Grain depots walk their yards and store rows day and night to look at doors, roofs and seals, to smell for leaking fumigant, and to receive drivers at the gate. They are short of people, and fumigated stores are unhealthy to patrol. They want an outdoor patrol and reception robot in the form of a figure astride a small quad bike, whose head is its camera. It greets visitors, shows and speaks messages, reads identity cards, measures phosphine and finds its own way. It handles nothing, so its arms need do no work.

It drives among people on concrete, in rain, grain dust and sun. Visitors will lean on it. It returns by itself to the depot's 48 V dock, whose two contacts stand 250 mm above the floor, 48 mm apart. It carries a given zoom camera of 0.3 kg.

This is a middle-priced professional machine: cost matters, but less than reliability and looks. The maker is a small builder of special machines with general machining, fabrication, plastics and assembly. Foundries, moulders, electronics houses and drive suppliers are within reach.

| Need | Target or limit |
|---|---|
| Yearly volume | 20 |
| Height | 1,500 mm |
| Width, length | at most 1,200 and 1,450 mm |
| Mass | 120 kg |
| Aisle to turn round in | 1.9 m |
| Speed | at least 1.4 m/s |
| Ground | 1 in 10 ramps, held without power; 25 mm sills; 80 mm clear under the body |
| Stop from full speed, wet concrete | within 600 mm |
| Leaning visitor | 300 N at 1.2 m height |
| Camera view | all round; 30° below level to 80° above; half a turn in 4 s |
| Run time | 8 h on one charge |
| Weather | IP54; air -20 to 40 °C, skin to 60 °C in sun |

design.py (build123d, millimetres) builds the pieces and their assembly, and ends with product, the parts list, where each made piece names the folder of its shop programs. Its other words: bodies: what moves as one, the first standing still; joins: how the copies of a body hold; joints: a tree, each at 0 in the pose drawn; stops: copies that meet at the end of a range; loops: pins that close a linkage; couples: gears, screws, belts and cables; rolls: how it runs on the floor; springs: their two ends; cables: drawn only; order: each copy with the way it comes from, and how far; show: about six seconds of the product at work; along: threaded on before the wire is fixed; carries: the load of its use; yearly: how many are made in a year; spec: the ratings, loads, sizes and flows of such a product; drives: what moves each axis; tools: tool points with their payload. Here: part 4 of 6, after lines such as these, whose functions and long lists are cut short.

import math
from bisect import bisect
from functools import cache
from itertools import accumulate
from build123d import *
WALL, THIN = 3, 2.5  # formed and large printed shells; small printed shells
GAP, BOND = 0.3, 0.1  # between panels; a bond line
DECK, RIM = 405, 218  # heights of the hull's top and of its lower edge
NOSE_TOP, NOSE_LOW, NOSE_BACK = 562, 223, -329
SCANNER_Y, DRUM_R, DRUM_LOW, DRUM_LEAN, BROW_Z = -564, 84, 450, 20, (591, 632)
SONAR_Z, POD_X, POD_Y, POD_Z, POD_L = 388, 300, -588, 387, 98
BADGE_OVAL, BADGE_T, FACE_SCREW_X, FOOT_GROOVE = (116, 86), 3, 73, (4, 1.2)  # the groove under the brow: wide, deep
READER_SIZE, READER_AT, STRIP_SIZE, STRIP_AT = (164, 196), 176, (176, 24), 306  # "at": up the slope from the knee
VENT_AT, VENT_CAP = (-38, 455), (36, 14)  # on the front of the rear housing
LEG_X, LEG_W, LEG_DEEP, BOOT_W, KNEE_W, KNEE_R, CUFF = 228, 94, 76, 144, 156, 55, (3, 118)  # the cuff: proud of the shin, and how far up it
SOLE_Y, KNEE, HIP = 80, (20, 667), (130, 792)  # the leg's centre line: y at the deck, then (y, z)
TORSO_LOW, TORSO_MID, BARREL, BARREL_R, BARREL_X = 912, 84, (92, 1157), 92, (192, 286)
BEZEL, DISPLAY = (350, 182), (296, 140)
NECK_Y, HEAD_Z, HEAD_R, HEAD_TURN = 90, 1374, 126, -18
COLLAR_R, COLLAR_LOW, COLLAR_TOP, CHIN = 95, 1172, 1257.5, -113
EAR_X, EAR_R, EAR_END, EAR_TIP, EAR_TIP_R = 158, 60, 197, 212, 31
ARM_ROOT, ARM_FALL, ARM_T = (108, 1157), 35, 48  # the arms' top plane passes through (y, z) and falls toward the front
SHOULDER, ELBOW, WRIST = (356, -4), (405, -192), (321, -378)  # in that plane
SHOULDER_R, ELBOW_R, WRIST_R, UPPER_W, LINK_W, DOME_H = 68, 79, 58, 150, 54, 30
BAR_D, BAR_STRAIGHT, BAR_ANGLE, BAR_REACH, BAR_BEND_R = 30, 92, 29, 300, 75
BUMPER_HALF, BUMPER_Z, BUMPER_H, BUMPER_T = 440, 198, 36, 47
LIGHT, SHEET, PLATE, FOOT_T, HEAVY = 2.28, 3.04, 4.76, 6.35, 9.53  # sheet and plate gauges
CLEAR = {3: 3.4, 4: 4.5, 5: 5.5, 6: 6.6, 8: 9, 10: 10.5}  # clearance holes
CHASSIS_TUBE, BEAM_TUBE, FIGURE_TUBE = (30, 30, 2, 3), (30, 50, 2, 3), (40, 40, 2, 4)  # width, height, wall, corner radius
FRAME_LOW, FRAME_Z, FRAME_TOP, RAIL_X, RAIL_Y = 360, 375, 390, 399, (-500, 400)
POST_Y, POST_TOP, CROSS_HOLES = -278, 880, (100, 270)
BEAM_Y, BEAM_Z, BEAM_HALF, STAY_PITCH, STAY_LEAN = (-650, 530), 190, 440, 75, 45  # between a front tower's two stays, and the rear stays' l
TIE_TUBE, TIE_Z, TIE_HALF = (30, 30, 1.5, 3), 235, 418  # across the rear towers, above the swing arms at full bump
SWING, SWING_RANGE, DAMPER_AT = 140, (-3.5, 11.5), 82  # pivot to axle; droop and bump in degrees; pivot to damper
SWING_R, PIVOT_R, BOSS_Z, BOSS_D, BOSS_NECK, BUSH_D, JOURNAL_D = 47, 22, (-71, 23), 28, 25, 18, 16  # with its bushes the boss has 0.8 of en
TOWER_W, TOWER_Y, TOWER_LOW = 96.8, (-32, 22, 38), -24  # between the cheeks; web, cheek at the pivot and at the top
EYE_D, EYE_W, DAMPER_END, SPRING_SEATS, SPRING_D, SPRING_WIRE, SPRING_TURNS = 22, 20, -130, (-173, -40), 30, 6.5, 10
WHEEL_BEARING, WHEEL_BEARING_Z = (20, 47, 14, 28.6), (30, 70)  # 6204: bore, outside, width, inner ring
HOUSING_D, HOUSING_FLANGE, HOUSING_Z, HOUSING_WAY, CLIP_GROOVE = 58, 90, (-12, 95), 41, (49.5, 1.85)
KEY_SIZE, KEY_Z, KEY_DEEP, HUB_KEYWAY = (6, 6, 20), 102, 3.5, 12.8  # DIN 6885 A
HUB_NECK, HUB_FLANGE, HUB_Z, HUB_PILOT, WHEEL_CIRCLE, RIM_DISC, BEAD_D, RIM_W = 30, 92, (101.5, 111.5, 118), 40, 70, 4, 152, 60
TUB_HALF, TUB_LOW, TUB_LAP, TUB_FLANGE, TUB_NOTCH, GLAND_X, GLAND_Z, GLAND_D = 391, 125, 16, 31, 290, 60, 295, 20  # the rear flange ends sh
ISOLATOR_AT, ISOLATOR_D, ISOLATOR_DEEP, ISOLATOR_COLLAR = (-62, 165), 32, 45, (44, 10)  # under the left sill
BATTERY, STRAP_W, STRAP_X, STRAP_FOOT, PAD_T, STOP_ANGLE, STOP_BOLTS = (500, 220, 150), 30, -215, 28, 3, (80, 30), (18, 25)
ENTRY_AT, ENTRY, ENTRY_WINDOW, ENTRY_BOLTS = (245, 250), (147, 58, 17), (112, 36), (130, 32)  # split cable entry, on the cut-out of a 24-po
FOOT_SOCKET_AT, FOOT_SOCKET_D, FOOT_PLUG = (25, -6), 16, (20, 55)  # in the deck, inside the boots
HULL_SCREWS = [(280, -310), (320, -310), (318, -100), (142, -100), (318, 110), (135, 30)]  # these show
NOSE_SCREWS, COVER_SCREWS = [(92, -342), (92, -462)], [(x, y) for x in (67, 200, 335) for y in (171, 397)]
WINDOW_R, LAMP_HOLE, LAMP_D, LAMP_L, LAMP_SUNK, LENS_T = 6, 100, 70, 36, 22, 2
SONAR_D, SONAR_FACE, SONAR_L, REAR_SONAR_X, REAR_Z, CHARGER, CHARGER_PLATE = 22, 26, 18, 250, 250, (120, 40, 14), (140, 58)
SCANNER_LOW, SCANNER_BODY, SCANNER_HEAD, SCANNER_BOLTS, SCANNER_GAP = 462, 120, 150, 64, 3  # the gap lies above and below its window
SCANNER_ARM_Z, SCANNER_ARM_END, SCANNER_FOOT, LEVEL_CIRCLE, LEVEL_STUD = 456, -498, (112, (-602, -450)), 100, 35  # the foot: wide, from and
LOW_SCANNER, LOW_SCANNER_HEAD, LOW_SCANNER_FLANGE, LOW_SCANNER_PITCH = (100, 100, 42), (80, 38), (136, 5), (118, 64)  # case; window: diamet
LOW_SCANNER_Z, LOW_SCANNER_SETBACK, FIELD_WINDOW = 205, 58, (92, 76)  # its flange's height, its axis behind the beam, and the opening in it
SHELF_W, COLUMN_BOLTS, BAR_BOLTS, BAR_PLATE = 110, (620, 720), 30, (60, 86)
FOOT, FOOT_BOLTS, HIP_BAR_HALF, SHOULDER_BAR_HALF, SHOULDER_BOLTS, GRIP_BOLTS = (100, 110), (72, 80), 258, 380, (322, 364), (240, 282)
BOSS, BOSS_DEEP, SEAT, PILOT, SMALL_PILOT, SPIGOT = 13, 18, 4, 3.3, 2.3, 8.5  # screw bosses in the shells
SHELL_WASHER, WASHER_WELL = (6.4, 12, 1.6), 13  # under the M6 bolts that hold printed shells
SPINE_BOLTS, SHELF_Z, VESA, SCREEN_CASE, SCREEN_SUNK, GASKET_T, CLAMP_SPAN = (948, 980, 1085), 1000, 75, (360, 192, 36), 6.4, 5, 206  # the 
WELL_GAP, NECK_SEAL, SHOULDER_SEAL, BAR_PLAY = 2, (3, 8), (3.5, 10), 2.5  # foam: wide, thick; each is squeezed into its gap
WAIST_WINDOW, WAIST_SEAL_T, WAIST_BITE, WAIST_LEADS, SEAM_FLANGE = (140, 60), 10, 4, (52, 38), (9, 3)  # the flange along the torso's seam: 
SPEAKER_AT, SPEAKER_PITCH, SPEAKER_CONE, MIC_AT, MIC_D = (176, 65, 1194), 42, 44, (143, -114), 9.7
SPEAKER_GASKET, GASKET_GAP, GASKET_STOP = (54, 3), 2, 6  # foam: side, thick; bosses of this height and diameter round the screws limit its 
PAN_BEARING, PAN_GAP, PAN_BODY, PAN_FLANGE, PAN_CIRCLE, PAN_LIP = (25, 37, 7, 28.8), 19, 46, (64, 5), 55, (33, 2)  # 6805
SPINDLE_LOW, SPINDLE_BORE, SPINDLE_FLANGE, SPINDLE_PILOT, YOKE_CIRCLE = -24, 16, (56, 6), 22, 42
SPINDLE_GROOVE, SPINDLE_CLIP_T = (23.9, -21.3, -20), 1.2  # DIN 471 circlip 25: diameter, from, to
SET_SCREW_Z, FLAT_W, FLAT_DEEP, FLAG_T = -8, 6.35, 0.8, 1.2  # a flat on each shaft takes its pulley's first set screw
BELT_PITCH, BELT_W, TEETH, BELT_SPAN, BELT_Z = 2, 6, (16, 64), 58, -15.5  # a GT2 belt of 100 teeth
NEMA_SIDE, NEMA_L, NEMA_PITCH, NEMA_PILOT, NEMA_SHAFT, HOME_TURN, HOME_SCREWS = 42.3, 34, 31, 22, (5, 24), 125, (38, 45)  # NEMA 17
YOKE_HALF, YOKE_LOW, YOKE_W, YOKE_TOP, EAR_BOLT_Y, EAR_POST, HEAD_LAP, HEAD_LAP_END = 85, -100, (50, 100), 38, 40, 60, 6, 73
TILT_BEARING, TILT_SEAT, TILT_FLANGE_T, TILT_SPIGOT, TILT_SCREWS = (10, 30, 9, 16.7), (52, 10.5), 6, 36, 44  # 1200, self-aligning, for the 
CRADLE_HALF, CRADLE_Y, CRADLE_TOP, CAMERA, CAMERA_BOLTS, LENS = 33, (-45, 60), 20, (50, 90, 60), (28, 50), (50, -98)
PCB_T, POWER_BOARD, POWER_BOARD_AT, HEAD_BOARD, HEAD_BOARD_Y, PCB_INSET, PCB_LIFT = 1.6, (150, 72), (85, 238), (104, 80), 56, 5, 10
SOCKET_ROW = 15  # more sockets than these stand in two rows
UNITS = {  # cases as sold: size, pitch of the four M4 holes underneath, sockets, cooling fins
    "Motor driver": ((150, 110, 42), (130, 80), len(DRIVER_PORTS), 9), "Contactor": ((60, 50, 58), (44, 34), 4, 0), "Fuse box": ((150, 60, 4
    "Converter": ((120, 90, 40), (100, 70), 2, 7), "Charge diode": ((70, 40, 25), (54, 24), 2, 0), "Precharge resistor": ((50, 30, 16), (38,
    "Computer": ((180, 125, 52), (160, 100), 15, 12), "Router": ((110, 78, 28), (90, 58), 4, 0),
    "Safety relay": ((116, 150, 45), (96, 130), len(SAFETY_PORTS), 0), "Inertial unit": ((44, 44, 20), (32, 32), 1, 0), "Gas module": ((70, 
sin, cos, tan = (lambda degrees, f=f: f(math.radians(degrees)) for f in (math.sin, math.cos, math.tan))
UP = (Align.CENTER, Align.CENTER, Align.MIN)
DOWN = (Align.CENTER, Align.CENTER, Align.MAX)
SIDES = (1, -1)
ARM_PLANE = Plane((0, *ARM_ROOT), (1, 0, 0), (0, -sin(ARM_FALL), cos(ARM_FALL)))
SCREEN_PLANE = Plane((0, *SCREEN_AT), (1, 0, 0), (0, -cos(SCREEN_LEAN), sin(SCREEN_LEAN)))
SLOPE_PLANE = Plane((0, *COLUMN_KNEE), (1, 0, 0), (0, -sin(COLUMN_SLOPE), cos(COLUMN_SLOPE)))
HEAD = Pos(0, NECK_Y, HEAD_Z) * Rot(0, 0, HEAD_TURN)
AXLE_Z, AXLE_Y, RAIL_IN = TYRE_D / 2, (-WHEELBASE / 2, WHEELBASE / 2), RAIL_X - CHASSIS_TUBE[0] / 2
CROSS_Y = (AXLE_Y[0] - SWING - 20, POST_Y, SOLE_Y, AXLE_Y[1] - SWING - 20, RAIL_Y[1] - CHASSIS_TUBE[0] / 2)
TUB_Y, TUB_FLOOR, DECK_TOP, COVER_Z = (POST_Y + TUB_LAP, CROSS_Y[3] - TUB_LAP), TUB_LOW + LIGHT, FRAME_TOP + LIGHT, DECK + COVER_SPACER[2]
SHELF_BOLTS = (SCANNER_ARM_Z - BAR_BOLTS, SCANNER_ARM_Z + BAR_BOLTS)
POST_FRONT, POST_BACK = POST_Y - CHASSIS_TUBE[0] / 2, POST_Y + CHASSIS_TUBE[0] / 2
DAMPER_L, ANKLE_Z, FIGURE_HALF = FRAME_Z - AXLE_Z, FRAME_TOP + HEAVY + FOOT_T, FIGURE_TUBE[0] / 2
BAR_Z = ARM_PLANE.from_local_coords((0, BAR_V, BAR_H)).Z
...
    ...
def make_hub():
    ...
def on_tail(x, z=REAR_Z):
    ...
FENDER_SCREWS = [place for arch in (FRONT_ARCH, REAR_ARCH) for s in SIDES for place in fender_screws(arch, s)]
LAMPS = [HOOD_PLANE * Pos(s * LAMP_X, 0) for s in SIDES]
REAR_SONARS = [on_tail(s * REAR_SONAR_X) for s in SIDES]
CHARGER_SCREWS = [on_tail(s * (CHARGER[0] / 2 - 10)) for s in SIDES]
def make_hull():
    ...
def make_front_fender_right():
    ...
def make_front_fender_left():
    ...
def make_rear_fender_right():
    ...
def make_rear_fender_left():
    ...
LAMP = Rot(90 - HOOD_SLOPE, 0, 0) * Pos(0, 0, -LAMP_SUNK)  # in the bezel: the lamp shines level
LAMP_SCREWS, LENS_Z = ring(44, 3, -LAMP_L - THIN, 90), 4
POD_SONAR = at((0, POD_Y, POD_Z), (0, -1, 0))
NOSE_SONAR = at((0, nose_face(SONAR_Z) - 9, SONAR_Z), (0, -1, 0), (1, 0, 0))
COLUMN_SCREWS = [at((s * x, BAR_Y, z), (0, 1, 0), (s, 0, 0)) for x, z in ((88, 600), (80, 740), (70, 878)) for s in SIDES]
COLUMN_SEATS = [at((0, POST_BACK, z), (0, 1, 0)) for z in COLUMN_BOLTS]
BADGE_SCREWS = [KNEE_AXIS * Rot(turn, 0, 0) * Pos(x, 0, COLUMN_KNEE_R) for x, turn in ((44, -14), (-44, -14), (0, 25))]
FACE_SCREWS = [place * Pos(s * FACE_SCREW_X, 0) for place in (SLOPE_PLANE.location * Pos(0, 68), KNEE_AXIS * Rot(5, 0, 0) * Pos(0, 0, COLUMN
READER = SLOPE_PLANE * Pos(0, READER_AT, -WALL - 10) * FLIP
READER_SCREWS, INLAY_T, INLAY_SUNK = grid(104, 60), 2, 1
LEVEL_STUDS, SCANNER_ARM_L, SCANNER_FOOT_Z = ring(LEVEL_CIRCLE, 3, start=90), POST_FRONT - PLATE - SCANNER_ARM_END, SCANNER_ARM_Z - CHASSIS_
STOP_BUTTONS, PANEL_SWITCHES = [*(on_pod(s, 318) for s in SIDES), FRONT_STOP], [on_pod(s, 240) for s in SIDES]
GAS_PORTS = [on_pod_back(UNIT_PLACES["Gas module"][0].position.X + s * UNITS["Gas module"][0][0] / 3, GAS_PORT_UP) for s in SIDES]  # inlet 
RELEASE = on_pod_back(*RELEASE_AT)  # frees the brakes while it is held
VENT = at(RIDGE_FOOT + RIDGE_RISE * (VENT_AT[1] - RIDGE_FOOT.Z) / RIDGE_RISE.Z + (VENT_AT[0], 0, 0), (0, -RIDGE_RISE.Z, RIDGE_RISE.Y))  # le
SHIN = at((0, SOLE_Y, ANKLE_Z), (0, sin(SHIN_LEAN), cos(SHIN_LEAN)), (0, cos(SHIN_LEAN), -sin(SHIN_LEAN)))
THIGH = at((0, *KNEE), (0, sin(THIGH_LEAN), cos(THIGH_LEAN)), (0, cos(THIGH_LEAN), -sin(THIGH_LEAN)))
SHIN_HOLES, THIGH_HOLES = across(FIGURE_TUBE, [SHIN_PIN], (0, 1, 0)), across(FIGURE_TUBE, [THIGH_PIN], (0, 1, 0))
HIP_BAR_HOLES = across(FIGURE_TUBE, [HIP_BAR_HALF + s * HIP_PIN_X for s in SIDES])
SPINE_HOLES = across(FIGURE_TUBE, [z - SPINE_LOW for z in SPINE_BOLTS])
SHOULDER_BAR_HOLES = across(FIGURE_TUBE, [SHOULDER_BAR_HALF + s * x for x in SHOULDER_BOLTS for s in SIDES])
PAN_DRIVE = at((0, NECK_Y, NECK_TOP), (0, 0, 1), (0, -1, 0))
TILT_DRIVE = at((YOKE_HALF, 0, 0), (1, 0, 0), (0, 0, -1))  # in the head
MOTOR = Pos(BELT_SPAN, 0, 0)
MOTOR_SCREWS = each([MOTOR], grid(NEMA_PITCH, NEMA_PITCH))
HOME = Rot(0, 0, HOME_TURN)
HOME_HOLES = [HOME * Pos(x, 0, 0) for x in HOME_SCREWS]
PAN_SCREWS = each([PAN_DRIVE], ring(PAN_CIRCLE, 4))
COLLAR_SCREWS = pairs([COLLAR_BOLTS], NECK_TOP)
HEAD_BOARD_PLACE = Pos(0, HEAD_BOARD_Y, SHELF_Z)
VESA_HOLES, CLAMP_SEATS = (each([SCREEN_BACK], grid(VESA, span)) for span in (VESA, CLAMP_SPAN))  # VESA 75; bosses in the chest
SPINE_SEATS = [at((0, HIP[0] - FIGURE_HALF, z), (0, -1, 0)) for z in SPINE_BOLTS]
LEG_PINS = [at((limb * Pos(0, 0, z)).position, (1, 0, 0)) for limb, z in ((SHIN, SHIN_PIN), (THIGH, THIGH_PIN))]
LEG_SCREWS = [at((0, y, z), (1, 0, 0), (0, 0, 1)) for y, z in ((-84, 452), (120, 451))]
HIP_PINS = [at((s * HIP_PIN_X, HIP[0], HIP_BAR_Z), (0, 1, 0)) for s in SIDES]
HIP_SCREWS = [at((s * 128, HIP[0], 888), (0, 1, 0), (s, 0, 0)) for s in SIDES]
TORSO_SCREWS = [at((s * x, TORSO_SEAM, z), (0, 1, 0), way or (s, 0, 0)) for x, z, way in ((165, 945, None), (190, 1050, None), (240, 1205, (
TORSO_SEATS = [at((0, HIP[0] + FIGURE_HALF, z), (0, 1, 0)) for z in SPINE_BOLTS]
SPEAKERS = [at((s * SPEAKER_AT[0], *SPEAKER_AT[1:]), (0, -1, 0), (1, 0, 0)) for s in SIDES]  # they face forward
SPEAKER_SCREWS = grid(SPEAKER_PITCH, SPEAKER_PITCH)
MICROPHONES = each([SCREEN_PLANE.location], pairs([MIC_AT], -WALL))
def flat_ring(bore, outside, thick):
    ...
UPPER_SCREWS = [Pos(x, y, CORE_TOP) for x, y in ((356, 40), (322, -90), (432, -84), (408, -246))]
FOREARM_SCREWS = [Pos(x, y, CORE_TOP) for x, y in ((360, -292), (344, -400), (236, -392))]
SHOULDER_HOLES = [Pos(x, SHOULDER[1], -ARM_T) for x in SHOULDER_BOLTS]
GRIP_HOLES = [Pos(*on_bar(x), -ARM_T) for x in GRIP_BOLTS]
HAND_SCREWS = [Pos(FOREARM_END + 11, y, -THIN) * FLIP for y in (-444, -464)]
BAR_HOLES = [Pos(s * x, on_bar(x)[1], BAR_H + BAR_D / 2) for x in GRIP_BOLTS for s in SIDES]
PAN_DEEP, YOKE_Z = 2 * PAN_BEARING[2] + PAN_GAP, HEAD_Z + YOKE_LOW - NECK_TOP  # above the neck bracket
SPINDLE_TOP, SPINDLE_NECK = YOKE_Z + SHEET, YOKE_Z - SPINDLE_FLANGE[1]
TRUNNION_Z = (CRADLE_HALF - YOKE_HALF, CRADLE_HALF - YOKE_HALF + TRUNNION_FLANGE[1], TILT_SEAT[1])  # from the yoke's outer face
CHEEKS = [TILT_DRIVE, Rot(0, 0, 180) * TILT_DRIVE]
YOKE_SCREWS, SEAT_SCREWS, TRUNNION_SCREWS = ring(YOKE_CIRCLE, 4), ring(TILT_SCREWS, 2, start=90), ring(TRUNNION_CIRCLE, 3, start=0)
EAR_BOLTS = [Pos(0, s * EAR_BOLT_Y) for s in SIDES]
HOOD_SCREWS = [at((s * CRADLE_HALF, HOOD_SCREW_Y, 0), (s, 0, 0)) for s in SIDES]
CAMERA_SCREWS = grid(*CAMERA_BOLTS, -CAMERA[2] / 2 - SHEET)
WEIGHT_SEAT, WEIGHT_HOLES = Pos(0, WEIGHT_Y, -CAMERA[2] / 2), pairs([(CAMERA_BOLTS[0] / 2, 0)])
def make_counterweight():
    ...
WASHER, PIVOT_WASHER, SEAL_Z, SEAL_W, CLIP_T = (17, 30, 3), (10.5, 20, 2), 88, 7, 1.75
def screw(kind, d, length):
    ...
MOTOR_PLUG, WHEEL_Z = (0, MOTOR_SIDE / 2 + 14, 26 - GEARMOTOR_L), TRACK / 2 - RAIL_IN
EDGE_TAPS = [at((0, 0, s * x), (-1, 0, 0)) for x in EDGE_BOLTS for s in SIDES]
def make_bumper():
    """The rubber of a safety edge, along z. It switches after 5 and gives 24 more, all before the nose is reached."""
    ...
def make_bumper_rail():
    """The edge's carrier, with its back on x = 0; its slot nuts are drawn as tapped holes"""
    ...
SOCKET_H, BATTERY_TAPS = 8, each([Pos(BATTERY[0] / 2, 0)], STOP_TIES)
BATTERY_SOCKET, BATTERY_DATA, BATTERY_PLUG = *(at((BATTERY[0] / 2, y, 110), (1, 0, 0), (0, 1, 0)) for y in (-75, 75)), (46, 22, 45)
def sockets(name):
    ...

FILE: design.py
def cased_unit(name):
    (long, wide, high), feet, count, fins = UNITS[name]
    socket = min(16 if name in IN_TUB else 10, long / min(count, SOCKET_ROW) - 2)
    with BuildPart() as unit:
        with BuildSketch():
            RectangleRounded(long, wide, 3)
        extrude(amount=high)
        if fins:
            with Locations(*[(long * ((k + 0.5) / fins - 0.5), 20, high) for k in range(fins)]):
                Box(long / fins - 4, wide, 10, align=DOWN, mode=Mode.SUBTRACT)
        with Locations(*sockets(name)):
            Box(socket, socket, SOCKET_H, align=DOWN)
        holes(grid(*feet), 4, 0, 8)
    return unit.part


def make_battery():
    with BuildPart() as battery:
        with BuildSketch():
            RectangleRounded(*BATTERY[:2], 8)
        extrude(amount=BATTERY[2])
        fillet(battery.edges().group_by(Axis.Z)[-1], 4)
        with Locations(BATTERY_SOCKET):
            Box(*BATTERY_PLUG[:2], 12, align=DOWN, mode=Mode.SUBTRACT)
        pins([BATTERY_DATA], 16, 0, 12)
        holes(BATTERY_TAPS, 6, -12, 0)
        with BuildSketch(Plane.XY.offset(70)):  # handle
            with Locations((BATTERY[0] / 2, 0)):
                RectangleRounded(80, 110, 14)
                RectangleRounded(60, 90, 6, mode=Mode.SUBTRACT)
        extrude(amount=12)
    return battery.part


def make_battery_plug():
    with BuildPart() as plug:
        Box(*BATTERY_PLUG[:2], 12, align=DOWN)
        with BuildSketch():
            RectangleRounded(BATTERY_PLUG[0] + 6, BATTERY_PLUG[1] + 6, 4)
        extrude(amount=BATTERY_PLUG[2])
    return plug.part


FOOT_SOCKET_Z = (-14, 3, 10)  # tail, flange, mouth


def make_foot_socket():
    tail, flange, mouth = FOOT_SOCKET_Z
    return turned([(0, tail), *stepped((FOOT_SOCKET_D, tail, 0), (20, 0, flange), (14, flange, mouth)), (6, mouth), (6, 1), (0, 1)])


def make_foot_plug():
    wide, long = FOOT_PLUG
    mouth = FOOT_SOCKET_Z[2]
    return turned([(0, 1.5), *stepped((12, 1.5, mouth), (wide, mouth, long - 10), (14, long - 10, long)), (0, long)])


def make_vent():
    wide, high = VENT_CAP
    with BuildPart() as vent:
        revolve(Plane.XZ * outline([(0, -10), (GLAND_D / 2, -10), (GLAND_D / 2, 0), (wide / 2, 0), (wide / 2, high), (0, high)], [0, 0, 0, 0, 6, 0]), Axis.Z)
    return vent.part


def make_lamp():
    with BuildPart() as lamp:
        radius = LAMP_D / 2
        add(turned([(0, -LAMP_L), (radius - 4, -LAMP_L), (radius, 4 - LAMP_L), (radius, 0), (radius - 3, 0), (radius - 9, -12), (9, -20), (8, -14), (4, -10), (0, -9)]))
        holes(LAMP_SCREWS, 4, THIN, THIN + 8)
    return lamp.part


def make_sonar():
    return turned([(0, -SONAR_L), *stepped((SONAR_D - 0.2, -SONAR_L, 0), (SONAR_FACE, 0, 2)), (8, 2), (8, 1.2), (0, 1.2)])


CHARGER_TAPS, CONTACTS = pairs([(CHARGER[0] / 2 - 10, 0)]), pairs([(24, 0)], CHARGER[2] - 2)


def make_charging_block():
    with BuildPart() as body:
        with BuildSketch():
            RectangleRounded(*CHARGER[:2], 5)
        extrude(amount=CHARGER[2])
        with Locations(*CONTACTS):
            Box(36, 28, 2, align=UP, mode=Mode.SUBTRACT)
        holes(CHARGER_TAPS, 5, 0, 11)
    return body.part


def make_charging_contact():
    with BuildPart() as contact:
        Box(36, 28, 3, align=UP)
    return contact.part


SCANNER_H, SCANNER_PLUGS = NOSE_TOP + SCANNER_GAP - SCANNER_LOW, [(x, SCANNER_BODY / 2 + 6, 40) for x in (18, 0, -18)]


def make_scanner():
    with BuildPart() as body:
        add(turned([(0, 0), *stepped((SCANNER_BODY, 0, SCANNER_H), edge=2), (0, SCANNER_H)]))
        pins([at(plug, (0, 1, 0)) for plug in SCANNER_PLUGS], 14, -14, 0)
        holes(grid(SCANNER_BOLTS, SCANNER_BOLTS), 5, 0, 10)
    return body.part


def make_scanner_window():
    low, high = SCANNER_H, BROW_Z[0] - SCANNER_GAP - SCANNER_LOW
    return turned([(0, low), (SCANNER_HEAD / 2 - 3, low), (SCANNER_HEAD / 2, high), (0, high)])


LOW_SCANNER_PLUG = (0, -LOW_SCANNER[1] / 2 - 12, LOW_SCANNER[2] / 2)


def make_low_scanner():
    """It hangs window down and looks along +y, under the beam: its plane lies 150 over the floor, and its lowest point level with the tub's floor."""
    wide, thick = LOW_SCANNER_FLANGE
    with BuildPart() as body:
        for size, high in ((LOW_SCANNER[:2], LOW_SCANNER[2]), ((wide, LOW_SCANNER[1] - 16), thick)):
            with BuildSketch():
                RectangleRounded(*size, 6)
            extrude(amount=high)
        pins([at(LOW_SCANNER_PLUG, (0, 1, 0))], 14, 0, 14)
        holes(LOW_SCANNER_BOLTS, CLEAR[5], 0, thick)
    return body.part


def make_low_scanner_window():
    (wide, high), low = LOW_SCANNER_HEAD, LOW_SCANNER[2]
    return turned([(0, low), (wide / 2, low), (wide / 2 - 6, low + high), (0, low + high)])


READER_BODY, READER_FLANGE = (92, 72, 16), (114, 72, 2)


def make_card_reader():
    with BuildPart() as reader:
        Box(*READER_FLANGE, align=UP)
        Box(*READER_BODY, align=UP)
        holes(READER_SCREWS, CLEAR[3], 0, READER_FLANGE[2])
    return reader.part


SCREEN_PLUGS = {"picture": (-100, -20), "speaker": (150, 40), "microphone": (MIC_AT[0], -70)}

def make_screen():
    """Its back lies on z = 0; VESA 75."""
    face = SCREEN_CASE[2] + SCREEN_SUNK - 0.5
    with BuildPart() as screen:
        with BuildSketch():
            RectangleRounded(*SCREEN_CASE[:2], 8)
        extrude(amount=SCREEN_CASE[2])
        with BuildSketch(Plane.XY.offset(face)):
            RectangleRounded(BEZEL[0] - 1.2, BEZEL[1] - 1.2, 5.4)
        extrude(amount=SCREEN_CASE[2] - face)
        with Locations((0, 0, face)):
            Box(DISPLAY[0] + 2.4, DISPLAY[1] + 2.4, 3, align=DOWN, mode=Mode.SUBTRACT)  # the glass is bedded in sealant
        holes(grid(VESA, VESA), 4, 0, 8)
    return screen.part


def make_display():
    with BuildPart() as glass:
        with Locations((0, 0, SCREEN_CASE[2] + SCREEN_SUNK - 3.5)):
            Box(*DISPLAY, 2, align=UP)
    return glass.part


SPEAKER_FLANGE, SPEAKER_DEEP, MIC_L = 2, 34, 4.5


def make_speaker():
    with BuildPart() as speaker:
        with BuildSketch():
            RectangleRounded(SPEAKER_PITCH + 10, SPEAKER_PITCH + 10, 5)
        extrude(amount=-SPEAKER_FLANGE)
        add(turned([(0, -SPEAKER_DEEP), (20, -SPEAKER_DEEP), (20, -20), (15, -20), (23.5, -SPEAKER_FLANGE), (0, -SPEAKER_FLANGE)]))
        add(turned([(0, 0), (SPEAKER_CONE / 2, 0), (7, -11), (0, -8)]), mode=Mode.SUBTRACT)
        holes(SPEAKER_SCREWS, CLEAR[3], -SPEAKER_FLANGE, 0)
    return speaker.part


def make_microphone():
    return turned([(0, -MIC_L), *stepped((MIC_D, -MIC_L, 0), edge=0.3), (0, 0)])


STOP_D, STOP_NUT, STOP_COLLAR, STOP_HEAD, STOP_DEEP, STOP_TRAVEL, BUTTON_D, BUTTON_DEEP = 22, (29, -2, -8), (29.5, 11), (40, 20, 39), (13, 47), 5, 16, 26


def make_stop_body():
    (wide, high), deep = STOP_COLLAR, STOP_DEEP[0]
    return turned([(0, -deep), *stepped((STOP_D, -deep, 0), (wide, 0, high)), (9.15, high), (9.15, high - STOP_TRAVEL - 1), (0, high - STOP_TRAVEL - 1)])


def make_stop_head():
    (wide, low, high), stem = STOP_HEAD, STOP_COLLAR[1] - 0.8
    with BuildPart() as head:
        revolve(Plane.XZ * outline([(0, stem), (9, stem), (9, low), (wide / 2, low), (wide / 2, high), (0, high)], [0, 0, 0, 1.5, 9.5, 0]), Axis.Z)
    return head.part


def make_stop_nut():
    with BuildPart() as ring_nut:
        pins([Pos()], STOP_NUT[0], *STOP_NUT[1:])
        holes([Pos()], STOP_D, *STOP_NUT[1:])
        holes(ring(STOP_NUT[0], 12, start=0), STOP_NUT[0] / 10, *STOP_NUT[1:])
    return ring_nut.part


def make_stop_contacts():
    half, (top, low) = STOP_COLLAR[0] / 2, STOP_DEEP
    with BuildPart() as contacts:
        block((-half, half), (-half, half), (-top - 6, -top))
        for s in SIDES:
            block((s * 0.15, s * 9.85), (-19, 19), (-low, -top - 6))
        holes(grid(10, 28, -low), 6.5, 0, 3)
    return contacts.part


def make_isolator_body():
    wide, high = ISOLATOR_COLLAR
    return turned([(0, -ISOLATOR_DEEP), *stepped((ISOLATOR_D - 2, -ISOLATOR_DEEP, -15), (ISOLATOR_D, -15, 0), (wide, 0, high)), (9.1, high), (9.1, 3.2), (11.1, 3.2), (11.1, 0), (0, 0)])


def make_isolator_knob():
    wide, high = ISOLATOR_COLLAR
    with BuildPart() as knob:
        with BuildSketch(Plane.XY.offset(high + 0.3)):
            SlotOverall(wide, 10)
        extrude(amount=20)
        fillet(knob.edges().group_by(Axis.Z)[-1], 3)
        pins([Pos()], 18, 0.2, high + 4)
        pins([Pos()], 22, 0.2, 3)
    return knob.part


PORT_DEEP = 26


def make_gas_port():
    """A bulkhead fitting: a sintered filter disc outside, a hose barb inside."""
    return turned([(1.5, -PORT_DEEP), *stepped((5, -PORT_DEEP, -12), (BUTTON_D, -12, 0), (BUTTON_D + 3, 0, 3)), (6.5, 3), (6.5, 1), (1.5, 1)])


SLIP_RING = (15.5, 38, 22, 1.5, 8, 6)  # capsule, flange and rotor: diameter and length of each


def make_slip_ring():
    """Bonded into the spindle. Its rotor, which the fixed leads hold still, is drawn as one with it"""
    d, long, flange, thick, rotor, out = SLIP_RING
    return turned([(0, -thick - out), *stepped((rotor, -thick - out, -thick), (flange, -thick, 0), (d, 0, long), edge=0.4), (0, long)])


def make_push_button():
    return turned([(0, -BUTTON_DEEP), *stepped((BUTTON_D - 2, -BUTTON_DEEP, -15), (BUTTON_D, -15, 0), (BUTTON_D + 2.5, 0, 2)), (6, 2), (6, 2.3), (0, 2.3)])


STEPPER_PLUG = (0, NEMA_SIDE / 2 + 4, 6 - NEMA_L)


def make_stepper():
    with BuildPart() as motor:
        Box(NEMA_SIDE, NEMA_SIDE, NEMA_L, align=DOWN)
        chamfer(motor.edges().filter_by(Axis.Z), 4.5)
        pins([Pos()], NEMA_PILOT, 0, 2)
        block((-8, 8), (0, STEPPER_PLUG[1]), (STEPPER_PLUG[2] - 4, STEPPER_PLUG[2] + 4))
        holes([Pos()], NEMA_SHAFT[0] + 0.1, -20, 2)
        holes(grid(NEMA_PITCH, NEMA_PITCH), 3, -4.5, 0)
    return motor.part


def make_stepper_shaft():
    d, long = NEMA_SHAFT
    with BuildPart() as shaft:
        pins([Pos()], d, -19.9, long)
        block((d / 2 - 0.5, d), (-d, d), (4, long), Mode.SUBTRACT)
    return shaft.part


BELT_LAND, BELT_BACK, PULLEY_HUB, PULLEY_NOSE = 0.254, 0.376, (13, 38), 5  # GT2: inside and outside the pitch line
PITCH_R = [teeth * BELT_PITCH / (2 * math.pi) for teeth in TEETH]


def set_screws(radius, count=2):
    return [Rot(0, 0, 90 * k) * at((radius, 0, SET_SCREW_Z), (1, 0, 0)) for k in range(count)]


def pulley(size, bore, nose=0):
    """Hub, flange, teeth and flange, down from the plate; a nose reaches up to the bearing's inner ring."""
    over, hub, face = 2 * (PITCH_R[size] - BELT_LAND), PULLEY_HUB[size], (BELT_Z + BELT_W / 2 + 0.5, BELT_Z - BELT_W / 2 - 0.5)
    with BuildPart() as wheel:
        pins([Pos()], over, *face)
        holes(ring(over - 0.3, TEETH[size]), 1.2, *face)
        pins([Pos()], hub, -PULLEY_NOSE, face[0] + 1)
        for z, way in zip(face, SIDES):
            pins([Pos()], over + 3.3, z, z + way)
        if nose:
            pins([Pos()], nose, -PULLEY_NOSE, 0)
        holes([Pos()], bore, face[1] - 1, 0)
        holes(set_screws(0, size + 1), 3, 0, hub / 2)
    return wheel.part


def make_belt():
    lean = math.degrees(math.asin((PITCH_R[1] - PITCH_R[0]) / BELT_SPAN))
    with BuildPart() as belt:
        with BuildSketch(Plane.XY.offset(BELT_Z)):
            for grow, mode in ((BELT_BACK, Mode.ADD), (-BELT_LAND, Mode.SUBTRACT)):
                small, big = ([(x + (r + grow) * sin(lean), s * (r + grow) * cos(lean)) for s in SIDES] for x, r in zip((BELT_SPAN, 0), PITCH_R))
                with BuildLine():
                    ThreePointArc(big[0], (-PITCH_R[1] - grow, 0), big[1])
                    Line(big[1], small[1])
                    ThreePointArc(small[1], (BELT_SPAN + PITCH_R[0] + grow, 0), small[0])
                    Line(small[0], big[0])
                make_face(mode=mode)
        extrude(amount=BELT_W / 2, both=True)
    return belt.part


HOME_BODY, HOME_TAPS = (PULLEY_HUB[1] / 2 + 4, HOME_SCREWS[1] + 4, 7), [Pos(x, 0, -SHEET) for x in HOME_SCREWS]  # from, to, thick


def make_home_flag():
    """A matt black half sleeve on a big pulley's bright hub, clocked by the set screws' holes. Its edge meets the sensor when the axis is at home."""
    bore, low, high = PULLEY_HUB[1] + 2 * BOND, BELT_Z + BELT_W / 2 + 1.5, -PULLEY_NOSE
    with BuildPart() as flag:
        add(Pos(0, 0, low) * flat_ring(bore, bore + 2 * FLAG_T, high - low))
        split(bisect_by=Plane(HOME * Rot(90, 0, 0)))
        holes(set_screws(0), CLEAR[3], 0, bore)
    return flag.part


def make_home_sensor():
    """Sees the flag on one side of home and the bare hub on the other: so it also tells which way home lies."""
    start, end, thick = HOME_BODY
    with BuildPart() as sensor:
        block((start, end), (-thick / 2, thick / 2), (-SHEET - thick, -SHEET))
        holes(HOME_TAPS, 3, -6, 0)
    return sensor.part


CAMERA_SOCKET, CAMERA_PLUG = at((0, CAMERA[1] / 2, 22), (0, 1, 0), (1, 0, 0)), (14, 6, 8)  # on its back, above the counterweight


def make_camera():
    with BuildPart() as camera:
        Box(*CAMERA)
        chamfer(camera.edges().filter_by(Axis.Y), 2)
        pins([at((0, 0, 0), (0, -1, 0))], LENS[0], 0, -LENS[1])
        holes([at((0, LENS[1], 0), (0, -1, 0))], LENS[0] - 10, -6, 0)
        holes(CAMERA_SCREWS, 3, SHEET, SHEET + 6)
        with Locations(CAMERA_SOCKET):
            Box(*CAMERA_PLUG[:2], 5, align=DOWN, mode=Mode.SUBTRACT)
    return camera.part


def make_camera_plug():
    with BuildPart() as plug:
        with Locations((0, 0, -5)):
            Box(*CAMERA_PLUG[:2], CAMERA_PLUG[2] + 5, align=UP)
    return plug.part


def make_camera_lens():
    with BuildPart() as lens:
        with BuildSketch():
            with BuildLine():
                Polyline((0, LENS[1] - 1), (0, LENS[1] + 6), (LENS[0] / 2 - 5, LENS[1] + 6), (LENS[0] / 2 - 5, LENS[1] + 4))
                TangentArc((0, LENS[1] - 1), (LENS[0] / 2 - 5, LENS[1] + 4), tangent=(1, 0))
            make_face()
        revolve(axis=Axis.Y)
    return lens.part


# ---------------------------------------------------------------- where each copy stands
def lifted(places, z):
    return each(places, [Pos(0, 0, z)])


def behind(places, z=0):
    """The same places seen from the other side, z further on."""
    return each(places, [Pos(0, 0, z) * FLIP])


HERE = [Pos()]
WHEELS = [(s, y) for y in AXLE_Y for s in SIDES]  # front right, front left, rear right, rear left
STATIONS = [at((s * RAIL_IN, y, AXLE_Z), (s, 0, 0), (0, 1, 0)) for s, y in WHEELS]
TOWERS = [Pos(s * (RAIL_IN + sum(BOSS_Z) / 2), y - SWING, AXLE_Z) for s, y in WHEELS]
DAMPERS = [Pos(s * (RAIL_IN - EYE_W / 2), y - SWING + DAMPER_AT, FRAME_Z) for s, y in WHEELS]
DAMPER_TOPS = [at((s * RAIL_IN, y - SWING + DAMPER_AT, FRAME_Z), (-s, 0, 0)) for s, y in WHEELS]
PIVOT_ENDS = [each(TOWERS, [at((s * (TOWER_W / 2 + SHEET), 0, 0), (s, 0, 0))]) for s in SIDES]
BUMPERS = [at((0, y + way * BEAM_TUBE[0] / 2, BUMPER_Z), (way, 0, 0), (0, way, 0)) for y, way in zip(BEAM_Y, (-1, 1))]
FIELD_SHELVES = [Pos(0, y, LOW_SCANNER_Z) * Rot(0, 0, turn) * Pos(0, -BEAM_TUBE[0] / 2 - LOW_SCANNER_SETBACK) for y, turn in zip(BEAM_Y, (180, 0))]
LOW_SCANNERS = each(FIELD_SHELVES, [Rot(0, 180, 0)])
GEARMOTORS = [station * Pos(0, 0, HOUSING_Z[0]) for station in STATIONS]
STAYS = [at((tower.position.X + s * STAY_PITCH / 2 - PLATE / 2, 0, 0), (1, 0, 0), (0, 1, 0)) for tower in TOWERS[:2] for s in SIDES]
TIE = at((-TIE_HALF, AXLE_Y[1] - SWING + TOWER_Y[1] + TIE_TUBE[0] / 2, TIE_Z), (1, 0, 0), (0, 1, 0))
FEET, LEGS = pairs([(LEG_X, SOLE_Y)], FRAME_TOP), pairs([(LEG_X, 0)])
ARMS, OTHER_ARM = ARM_PLANE.location, Pos(0, 0, PLATE - 2 * ARM_T) * Rot(0, 180, 0)
DRIVES = [PAN_DRIVE, HEAD * TILT_DRIVE]
HEAD_CHEEKS, PAN_RACES = each([HEAD], CHEEKS), [PAN_DRIVE * Pos(0, 0, z) for z in (0, PAN_DEEP - PAN_BEARING[2])]
SPINDLE, SCANNER, TAIL_BLOCK = PAN_DRIVE * Rot(0, 0, HEAD_TURN), Pos(0, SCANNER_Y, SCANNER_LOW), on_tail(0)
BIG_PULLEYS, SCANNER_ROOT = [SPINDLE, DRIVES[1]], at((0, POST_FRONT, SCANNER_ARM_Z), (0, -1, 0), (1, 0, 0))
LEVELS, ENTRY_SCREWS = each([Pos(0, SCANNER_Y, SCANNER_FOOT_Z)], LEVEL_STUDS), each([CABLE_ENTRY], grid(*ENTRY_BOLTS))
HEAD_STANDOFFS = each([HEAD_BOARD_PLACE], board_holes(HEAD_BOARD))
POST_BOLTS = [at((0, POST_FRONT, z), (0, -1, 0)) for z in (*SHELF_BOLTS, BAR_Z - BAR_BOLTS, BAR_Z + BAR_BOLTS, *COLUMN_BOLTS)]


def on_arms(places):
    """The right arm's places, then their mirror images."""
    return [ARMS * Location((s * p.position.X, p.position.Y, p.position.Z), p.orientation) for s in SIDES for p in places]


PLACES = {
    "Rail": [at((s * RAIL_X, RAIL_Y[0], FRAME_Z), (0, 1, 0), (1, 0, 0)) for s in SIDES],
    "Cross tube": [at((-RAIL_IN, y, FRAME_Z), (1, 0, 0), (0, 0, 1)) for y in CROSS_Y],
    "Post": [at((0, POST_Y, FRAME_TOP), (0, 0, 1), (0, 1, 0))],
    "Impact beam": [at((-BEAM_HALF, y, BEAM_Z), (1, 0, 0), (0, 1, 0)) for y in BEAM_Y],
    "Pivot tower": TOWERS, "Front stay": STAYS, "Tower tie": [TIE], "Foot pad": FEET,
    "Rear stay": [at((s * RAIL_X, REAR_STAY_Y, FRAME_LOW), (0, sin(STAY_LEAN), -cos(STAY_LEAN)), (0, cos(STAY_LEAN), sin(STAY_LEAN))) for s in SIDES],
    "Field shelf": FIELD_SHELVES, "Low scanner": LOW_SCANNERS, "Low scanner window": LOW_SCANNERS,
    "Tube plug": [at((s * BEAM_HALF, y, BEAM_Z), (s, 0, 0), (0, 1, 0)) for y in BEAM_Y for s in SIDES],
    "Bumper": BUMPERS, "Bumper rail": BUMPERS, "Damper boss": DAMPER_TOPS, "Charging bracket": lifted([TAIL_BLOCK], -WALL - PLATE),
    "Battery": [Pos(0, 0, TUB_FLOOR)], "Battery plug": [Pos(0, 0, TUB_FLOOR) * BATTERY_SOCKET], "Battery strap": [Pos(STRAP_X, 0, TUB_FLOOR)], "Battery stop": BATTERY_STOPS,
    "Strap nut": lifted(STRAP_BOLTS, 2 * LIGHT), "Stop nut": behind(STOP_NUTS), "Door nut": behind(DOOR_SCREWS, -LIGHT),
    "Strap pad": [Pos(STRAP_X, 0, TUB_FLOOR + STRAP_H - PAD_T)], **dict.fromkeys(("Isolator body", "Isolator knob"), [ISOLATOR]), "Isolator nut": behind([ISOLATOR], -LIGHT),
    "Gland": GLANDS, "Gland nut": behind(GLANDS, -LIGHT), **GROMMETS, "Cable entry": [CABLE_ENTRY], "Entry nut": behind(ENTRY_SCREWS, -LIGHT),
    "Foot socket": FOOT_SOCKETS, "Foot plug": FOOT_SOCKETS, "Foot socket nut": behind(FOOT_SOCKETS, -LIGHT),
    "Bay seal": [BAY], "Cover gasket": [Pos(0, 0, DECK)], "Cover spacer": pairs(COVER_SCREWS, DECK), "Vent": [VENT], "Vent nut": behind([VENT], -WALL),
    "Body standoff": BODY_STANDOFFS, "Body spacer": lifted(BODY_STANDOFFS, LIGHT), "Board standoff": POWER_STANDOFFS + HEAD_STANDOFFS,
    "Power board": [Pos(*POWER_BOARD_AT, FRAME_TOP + PCB_LIFT)], "Head board": lifted([HEAD_BOARD_PLACE], PCB_LIFT), **UNIT_PLACES,
    **dict.fromkeys(("Swing arm", "Bearing housing", "Axle", "Wheel spacer", "Hub"), STATIONS), "Pivot boss": each(STATIONS, [PIVOT]),
    "Pivot bush": each(STATIONS, [PIVOT * Pos(0, 0, BOSS_Z[1]), PIVOT * Pos(0, 0, BOSS_Z[0]) * FLIP]),
    "Pivot sleeve": each(TOWERS, [at((-TOWER_W / 2, 0, 0), (1, 0, 0))]), "Pivot washer": PIVOT_ENDS[0] + PIVOT_ENDS[1], "Pivot nut": lifted(PIVOT_ENDS[1], PIVOT_WASHER[2]),
    "Gearmotor": [place * Rot(0, 0, 90 - 90 * s) for place, (s, _) in zip(GEARMOTORS, WHEELS)], "Gearmotor shaft": GEARMOTORS,
    **dict.fromkeys(("Wheel bearing inner", "Wheel bearing outer"), each(STATIONS, [Pos(0, 0, z) for z in WHEEL_BEARING_Z])),
    "Circlip": lifted(STATIONS, CLIP_Z), "Shaft seal": lifted(STATIONS, SEAL_Z), "Hub key": each(STATIONS, [at((WHEEL_BEARING[0] / 2 - KEY_DEEP, 0, KEY_Z), (1, 0, 0), (0, 0, 1))]),
    "Axle washer": lifted(STATIONS, HUB_Z[2]), "Axle nut": lifted(STATIONS, HUB_Z[2] + WASHER[2]), **dict.fromkeys(("Rim", "Tyre"), lifted(STATIONS, WHEEL_Z)),
    **dict.fromkeys(("Damper body", "Damper rod", "Damper spring"), DAMPERS),
    "Lower damper pin": behind(each(STATIONS, [DAMPER_FOOT])), "Upper damper pin": DAMPER_TOPS,
    "Lamp bezel": LAMPS, "Lamp lens": lifted(LAMPS, LENS_Z), "Lamp": each(LAMPS, [LAMP]), "Sonar pod": pairs([(POD_X, 0)]),
    "Sonar": [*each(pairs([(POD_X, 0)]), [POD_SONAR]), *REAR_SONARS, NOSE_SONAR],
    "Charging block": [TAIL_BLOCK], "Charging contact": each([TAIL_BLOCK], CONTACTS), "Scanner": [SCANNER], "Scanner window": [SCANNER],
    "Scanner arm plate": [SCANNER_ROOT], "Scanner arm": lifted([SCANNER_ROOT], PLATE), "Scanner foot": [Pos(0, SCANNER_Y, SCANNER_FOOT_Z)], "Scanner shelf": [SCANNER],
    "Level stud": behind(each([SCANNER], LEVEL_STUDS)), "Level nut": lifted(LEVELS, PLATE), "Level lock nut": behind(LEVELS),
    "Shelf nut": lifted(POST_BOLTS[:2], PLATE), "Handlebar nut": behind(POST_BOLTS[2:4], -CHASSIS_TUBE[0]), "Column nut": POST_BOLTS[4:],
    "Column washer": lifted(COLUMN_SEATS, SEAT), "Spine washer": lifted(TORSO_SEATS, SEAT),
    "Reader plate": [SLOPE_PLANE.location * Pos(0, READER_AT, -INLAY_SUNK)], "Column strip": [SLOPE_PLANE.location * Pos(0, STRIP_AT, -INLAY_SUNK)], "Card reader": [READER],
    **dict.fromkeys(("Stop button body", "Stop button head", "Stop button contacts"), STOP_BUTTONS), "Stop button nut": lifted(STOP_BUTTONS, -WALL - STOP_NUT[1]),
    "Power button": PANEL_SWITCHES[:1], "Reset button": PANEL_SWITCHES[1:], "Release button": [RELEASE], "Gas port": GAS_PORTS, "Button nut": behind([*PANEL_SWITCHES, RELEASE, *GAS_PORTS], -WALL),
    "Foot plate": lifted(FEET, HEAVY), "Shin tube": each(LEGS, [SHIN]), "Thigh tube": each(LEGS, [THIGH]),
    "Hip bar": [at((-HIP_BAR_HALF, HIP[0], HIP_BAR_Z), (1, 0, 0), (0, 1, 0))], "Spine": [at((0, HIP[0], SPINE_LOW), (0, 0, 1), (0, 1, 0))],
    "Shoulder bar": [SHOULDER_BAR * at((-SHOULDER_BAR_HALF, 0, 0), (1, 0, 0), (0, 0, 1))], "Tube cap": [*pairs([(LEG_X, HIP[0])], HIP[1]), SHOULDER_BAR * Pos(0, 0, -FIGURE_HALF - PLATE)],
    "Shoulder seal": [SHOULDER_BAR * at((s * (BARREL_X[1] - SHOULDER_SEAL[1]), 0, 0), (s, 0, 0), (0, 0, 1)) for s in SIDES],
    "Waist seal": [Pos(0, HIP[0], TORSO_LOW + (WALL - WAIST_SEAL_T) / 2) * Rot(0, 0, turn) for turn in (0, 180)],
    "Neck seal": [Pos(0, NECK_Y, COLLAR_LOW)], "Speaker gasket": lifted(SPEAKERS, GASKET_GAP - SPEAKER_GASKET[1]),
    "Screen": [SCREEN_BACK], "Screen clamp": lifted([SCREEN_BACK], -SHEET), "Display": [SCREEN_BACK], "Screen gasket": lifted([SCREEN_PLANE.location], -WALL - GASKET_T), "Speaker": SPEAKERS, "Microphone": MICROPHONES,
    "Leg shell right": LEGS, "Leg shell left": LEGS, "Collar": [Pos(0, NECK_Y)],
    "Handlebar": [ARMS], "Handlebar plate": [at((0, POST_FRONT, BAR_Z), (0, -1, 0), (1, 0, 0))], "Arm core": [ARMS, ARMS * OTHER_ARM],
    **{f"{limb} {side}": [ARMS] for limb in ("Upper arm", "Forearm", "Hand") for side in ("right", "left")},
    "Arm nut": on_arms(lifted(SHOULDER_HOLES, PLATE + FIGURE_TUBE[0]) + lifted(GRIP_HOLES, PLATE + BAR_D)),
    "Joint cap": on_arms([Pos(*centre, DOME_H) for centre in (SHOULDER, ELBOW)]), "Wrist cap": on_arms([Pos(*WRIST)]),
    "Pan housing": DRIVES[:1], "Pan spacer": lifted(DRIVES[:1], PAN_BEARING[2]), "Pan spindle": [SPINDLE], "Pan bearing inner": PAN_RACES, "Pan bearing outer": PAN_RACES,
    "Stepper": behind(each(DRIVES, [MOTOR])), "Stepper shaft": behind(each(DRIVES, [MOTOR])), "Motor pulley": each(DRIVES, [MOTOR]),
    "Pan pulley": BIG_PULLEYS[:1], "Tilt pulley": BIG_PULLEYS[1:], "Home flag": BIG_PULLEYS, "Belt": DRIVES, "Home sensor": each(DRIVES, [HOME]),
    **dict.fromkeys(("Yoke", "Cradle", "Camera", "Camera lens", "Camera hood", "Head front", "Head back"), [HEAD]), "Visor": [HEAD * VISOR], "Counterweight": [HEAD * WEIGHT_SEAT], "Camera plug": [HEAD * CAMERA_SOCKET],
    **dict.fromkeys(("Tilt seat", "Tilt bearing inner", "Tilt bearing outer"), HEAD_CHEEKS), "Drive trunnion": HEAD_CHEEKS[:1], "Idle trunnion": HEAD_CHEEKS[1:],
    "Spindle cable bush": lifted([SPINDLE], SPINDLE_TOP), "Slip ring": lifted([SPINDLE], SPINDLE_LOW), "Spindle circlip": lifted([SPINDLE], SPINDLE_GROOVE[2]),
    "Ear post": each(HEAD_CHEEKS, EAR_BOLTS), "Ear nut": behind(each(HEAD_CHEEKS, EAR_BOLTS), -SHEET), "Ear": lifted(HEAD_CHEEKS, EAR_X - YOKE_HALF)}
SLEEVED = {"Threaded sleeve": [(f"Cross tube-{CROSS_Y.index(p.position.Y) + 1}", p * Pos(0, 0, FRAME_TOP)) for p in TUB_BOLTS + END_BOLTS], "Short sleeve": [], "Long sleeve": [], "Spine sleeve": []}
for size, name, bolts in (("Short", "Post", POST_HOLES), ("Short", "Handlebar", BAR_HOLES), ("Short", "Impact beam", BEAM_HOLES), ("Long", "Shin tube", SHIN_HOLES),
                          ("Long", "Thigh tube", THIGH_HOLES), ("Long", "Hip bar", HIP_BAR_HOLES), ("Spine", "Spine", SPINE_HOLES), ("Long", "Shoulder bar", SHOULDER_BAR_HOLES)):
    SLEEVED[f"{size} sleeve"] += [(f"{name}-{k + 1}", place * bolt) for k, place in enumerate(PLACES[name]) for bolt in bolts]
PLACES.update({name: [place for _, place in seats] for name, seats in SLEEVED.items()})
SCREWS = {  # standard, diameter, length, places; those that go into tapped metal are set with threadlocker
    "Deck screw": ("ISO4762", 6, 12, lifted(TUB_BOLTS + END_BOLTS, DECK_TOP)),
    "Tub bolt": ("ISO4762", 6, 12, behind(TUB_BOLTS, FRAME_LOW - LIGHT)),
    "Strap bolt": ("ISO7380", 6, 16, behind(STRAP_BOLTS)),
    "Stop screw": ("ISO4762", 6, 10, lifted(STOP_NUTS, 2 * LIGHT) + lifted(each(BATTERY_STOPS[:1], STOP_TIES), LIGHT)),
    "Door screw": ("ISO7380", 5, 10, lifted(DOOR_SCREWS, SEAT)),
    "Entry screw": ("ISO4762", 5, 25, lifted(ENTRY_SCREWS, ENTRY[2])),
    "Edge bolt": ("ISO4762", 6, 40, lifted(each(BUMPERS, EDGE_TAPS), BEAM_TUBE[0])),
    "Pivot pin": ("ISO4762", 10, 120, lifted(PIVOT_ENDS[0], PIVOT_WASHER[2])),
    "Tub screw": ("ISO7380", 4, 8, behind(TUB_FEET)),
    "Bay screw": ("ISO7380", 4, 8, behind(DECK_FEET)),

    "Board screw": ("ISO4762", 3, 6, lifted(POWER_STANDOFFS + HEAD_STANDOFFS, PCB_LIFT + PCB_T)),
    "Gearbox screw": ("ISO4762", 5, 30, lifted(each(STATIONS, GEARBOX_BOLTS), HEAVY)),
    "Wheel bolt": ("ISO4762", 8, 14, lifted(each(STATIONS, WHEEL_BOLTS), WHEEL_Z + RIM_DISC / 2)),
    "Hull screw": ("ISO7380", 5, 12, pairs(HULL_SCREWS, DECK)),
    "Nose screw": ("ISO7380", 5, 16, pairs(NOSE_SCREWS, DECK + SEAT)),
    "Cover screw": ("ISO7380", 5, 16, pairs(COVER_SCREWS, COVER_Z + WALL)),
    "Fender screw": ("TAPPING", 4.2, 16, behind(FENDER_SCREWS, -WALL)),
    "Lamp screw": ("ISO7380", 4, 8, behind(each(PLACES["Lamp"], LAMP_SCREWS))),
    "Charger screw": ("ISO7380", 5, 16, behind(CHARGER_SCREWS, -WALL - PLATE)),
    "Scanner screw": ("ISO4762", 5, 12, behind(each([SCANNER], grid(SCANNER_BOLTS, SCANNER_BOLTS)), -PLATE)),
    "Low scanner screw": ("ISO4762", 5, 10, lifted(each(LOW_SCANNERS, LOW_SCANNER_BOLTS), LOW_SCANNER_FLANGE[1])),
    "Shelf bolt": ("ISO4762", 6, 45, behind(POST_BOLTS[:2], -CHASSIS_TUBE[0])),
    "Handlebar bolt": ("ISO4762", 6, 45, lifted(POST_BOLTS[2:4], PLATE)),
    "Column bolt": ("ISO4762", 6, 45, lifted(COLUMN_SEATS, SEAT + SHELL_WASHER[2])),
    "Column screw": ("TAPPING", 4.2, 16, lifted(COLUMN_SCREWS, SEAT)),
    "Cap screw": ("TAPPING", 2.9, 9.5, lifted(BADGE_SCREWS, BADGE_T - 1)),
    "Face screw": ("TAPPING", 2.9, 9.5, lifted(FACE_SCREWS, -1)),
    "Reader screw": ("TAPPING", 2.9, 9.5, lifted(each([READER], READER_SCREWS), READER_FLANGE[2])),
    "Foot screw": ("ISO4762", 8, 16, each(FEET, grid(*FOOT_BOLTS, HEAVY + FOOT_T))),
    "Boot screw": ("TAPPING", 4.2, 16, lifted(each(LEGS, LEG_SCREWS), SEAT)),
    "Leg screw": ("TAPPING", 4.2, 60, lifted(each(LEGS, LEG_PINS), FIGURE_HALF + SEAT)),
    "Waist screw": ("TAPPING", 4.2, 16, lifted(HIP_SCREWS, SEAT)),
    "Hip screw": ("TAPPING", 4.2, 60, lifted(HIP_PINS, FIGURE_HALF + SEAT)),
    "Torso screw": ("TAPPING", 4.2, 16, lifted(TORSO_SCREWS, SEAT)),
    "Spine bolt": ("ISO4762", 6, 16, lifted(TORSO_SEATS, SEAT + SHELL_WASHER[2])),
    "Board shelf screw": ("ISO4762", 6, 12, lifted(SPINE_SEATS[:2], SHEET)),
    "Screen screw": ("ISO4762", 4, 10, behind(VESA_HOLES, -SHEET)),
    "Clamp screw": ("TAPPING", 4.2, 16, behind(CLAMP_SEATS, -SHEET)),
    "Speaker screw": ("TAPPING", 2.9, 9.5, behind(each(SPEAKERS, SPEAKER_SCREWS), -SPEAKER_FLANGE)),
    "Collar screw": ("ISO4762", 3, 8, lifted(COLLAR_SCREWS, SEAT)),
    "Shoulder bolt": ("ISO4762", 6, 55, behind(on_arms(SHOULDER_HOLES))),
    "Grip bolt": ("ISO4762", 6, 45, behind(on_arms(GRIP_HOLES))),
    "Arm screw": ("TAPPING", 4.2, 16, behind(on_arms(UPPER_SCREWS + FOREARM_SCREWS), -PLATE)),
    "Hand screw": ("TAPPING", 2.9, 9.5, on_arms(HAND_SCREWS)),
    "Pan housing screw": ("ISO4762", 3, 8, lifted(PAN_SCREWS, PAN_FLANGE[1])),
    "Stepper screw": ("ISO4762", 3, 6, behind(each(DRIVES, MOTOR_SCREWS), -SHEET)),
    "Home screw": ("ISO4762", 3, 8, each(DRIVES, HOME_HOLES)),
    "Motor set screw": ("ISO4026", 3, 4, each(PLACES["Motor pulley"], set_screws(NEMA_SHAFT[0] / 2 - 0.5 + 4, 1))),
    "Pulley set screw": ("ISO4026", 3, 6, [wheel * set_screws(d / 2 - deep + 6)[k] for wheel, d in zip(BIG_PULLEYS, (PAN_BEARING[0], TILT_BEARING[0])) for k, deep in enumerate((FLAT_DEEP, 0))]),
    "Yoke screw": ("ISO4762", 4, 8, lifted(each([SPINDLE], YOKE_SCREWS), SPINDLE_TOP)),
    "Seat screw": ("ISO4762", 3, 10, lifted(each(HEAD_CHEEKS, SEAT_SCREWS), TILT_FLANGE_T)),
    "Trunnion screw": ("ISO4762", 3, 8, lifted(each(HEAD_CHEEKS, TRUNNION_SCREWS), TRUNNION_Z[1])),
    "Camera screw": ("ISO4762", 3, 8, behind(each([HEAD], CAMERA_SCREWS))),
    "Weight screw": ("ISO4762", 4, 10, behind(each([HEAD * WEIGHT_SEAT], WEIGHT_HOLES), -SHEET)),
    "Hood screw": ("ISO4762", 3, 8, lifted(each([HEAD], HOOD_SCREWS), SEAT)),
    "Ear screw": ("ISO4762", 4, 25, lifted(each(PLACES["Ear"], EAR_BOLTS), SEAT + 1))}
PLACES.update({name: entry[3] for name, entry in SCREWS.items()})


def copies(name, piece):
    return [place * piece for place in PLACES.get(name, HERE)]


def screws(name):
    return copies(name, screw(*SCREWS[name][:3]))


if __name__ == "__main__":
    assembly = Compound(children=[
        *copies("Rail", make_rail()),  # Rail
        *copies("Cross tube", make_cross_tube()),  # Cross tube
        *copies("Post", make_post()),  # Post
        *copies("Impact beam", make_impact_beam()),  # Impact beam
        *copies("Pivot tower", make_pivot_tower()),  # Pivot tower
        *copies("Front stay", make_front_stay()),  # Front stay
        *copies("Tower tie", make_tower_tie()),  # Tower tie
        *copies("Rear stay", make_rear_stay()),  # Rear stay
        *copies("Field shelf", make_field_shelf()),  # Field shelf
        *copies("Foot pad", make_foot_pad()),  # Foot pad
        *copies("Threaded sleeve", make_threaded_sleeve()),  # Threaded sleeve
        *copies("Short sleeve", make_short_sleeve()),  # Short sleeve
        *copies("Long sleeve", make_long_sleeve()),  # Long sleeve
        *copies("Spine sleeve", make_spine_sleeve()),  # Spine sleeve
        *copies("Damper boss", make_damper_boss()),  # Damper boss
        *copies("Charging bracket", make_charging_bracket()),  # Charging bracket
        *copies("Bumper", make_bumper()),  # Bumper
        *copies("Bumper rail", make_bumper_rail()),  # Bumper rail
        *copies("Tub", make_tub()),  # Tub
        *copies("Battery strap", make_battery_strap()),  # Battery strap
        *copies("Strap pad", make_strap_pad()),  # Strap pad
        *copies("Bay seal", make_bay_seal()),  # Bay seal
        *copies("Cover gasket", make_cover_gasket()),  # Cover gasket
        *copies("Body spacer", make_body_spacer()),  # Body spacer
        *copies("Counterweight", make_counterweight()),  # Counterweight
        *copies("Slip ring", make_slip_ring()),  # Slip ring
        *copies("Gas port", make_gas_port()),  # Gas port
        *copies("Isolator body", make_isolator_body()),  # Isolator body
        *copies("Isolator knob", make_isolator_knob()),  # Isolator knob
        *copies("Battery stop", make_battery_stop()),  # Battery stop
        *copies("Deck plate", make_deck_plate()),  # Deck plate
        *copies("Swing arm", make_swing_arm()),  # Swing arm
        *copies("Pivot boss", make_pivot_boss()),  # Pivot boss
        *copies("Pivot sleeve", make_pivot_sleeve()),  # Pivot sleeve
        *copies("Bearing housing", make_bearing_housing()),  # Bearing housing
        *copies("Axle", make_axle()),  # Axle
        *copies("Wheel spacer", make_wheel_spacer()),  # Wheel spacer
        *copies("Hub", make_hub()),  # Hub
        *copies("Hull", make_hull()),  # Hull
        *copies("Front fender right", make_front_fender_right()),  # Front fender right
        *copies("Front fender left", make_front_fender_left()),  # Front fender left
        *copies("Rear fender right", make_rear_fender_right()),  # Rear fender right
        *copies("Rear fender left", make_rear_fender_left()),  # Rear fender left
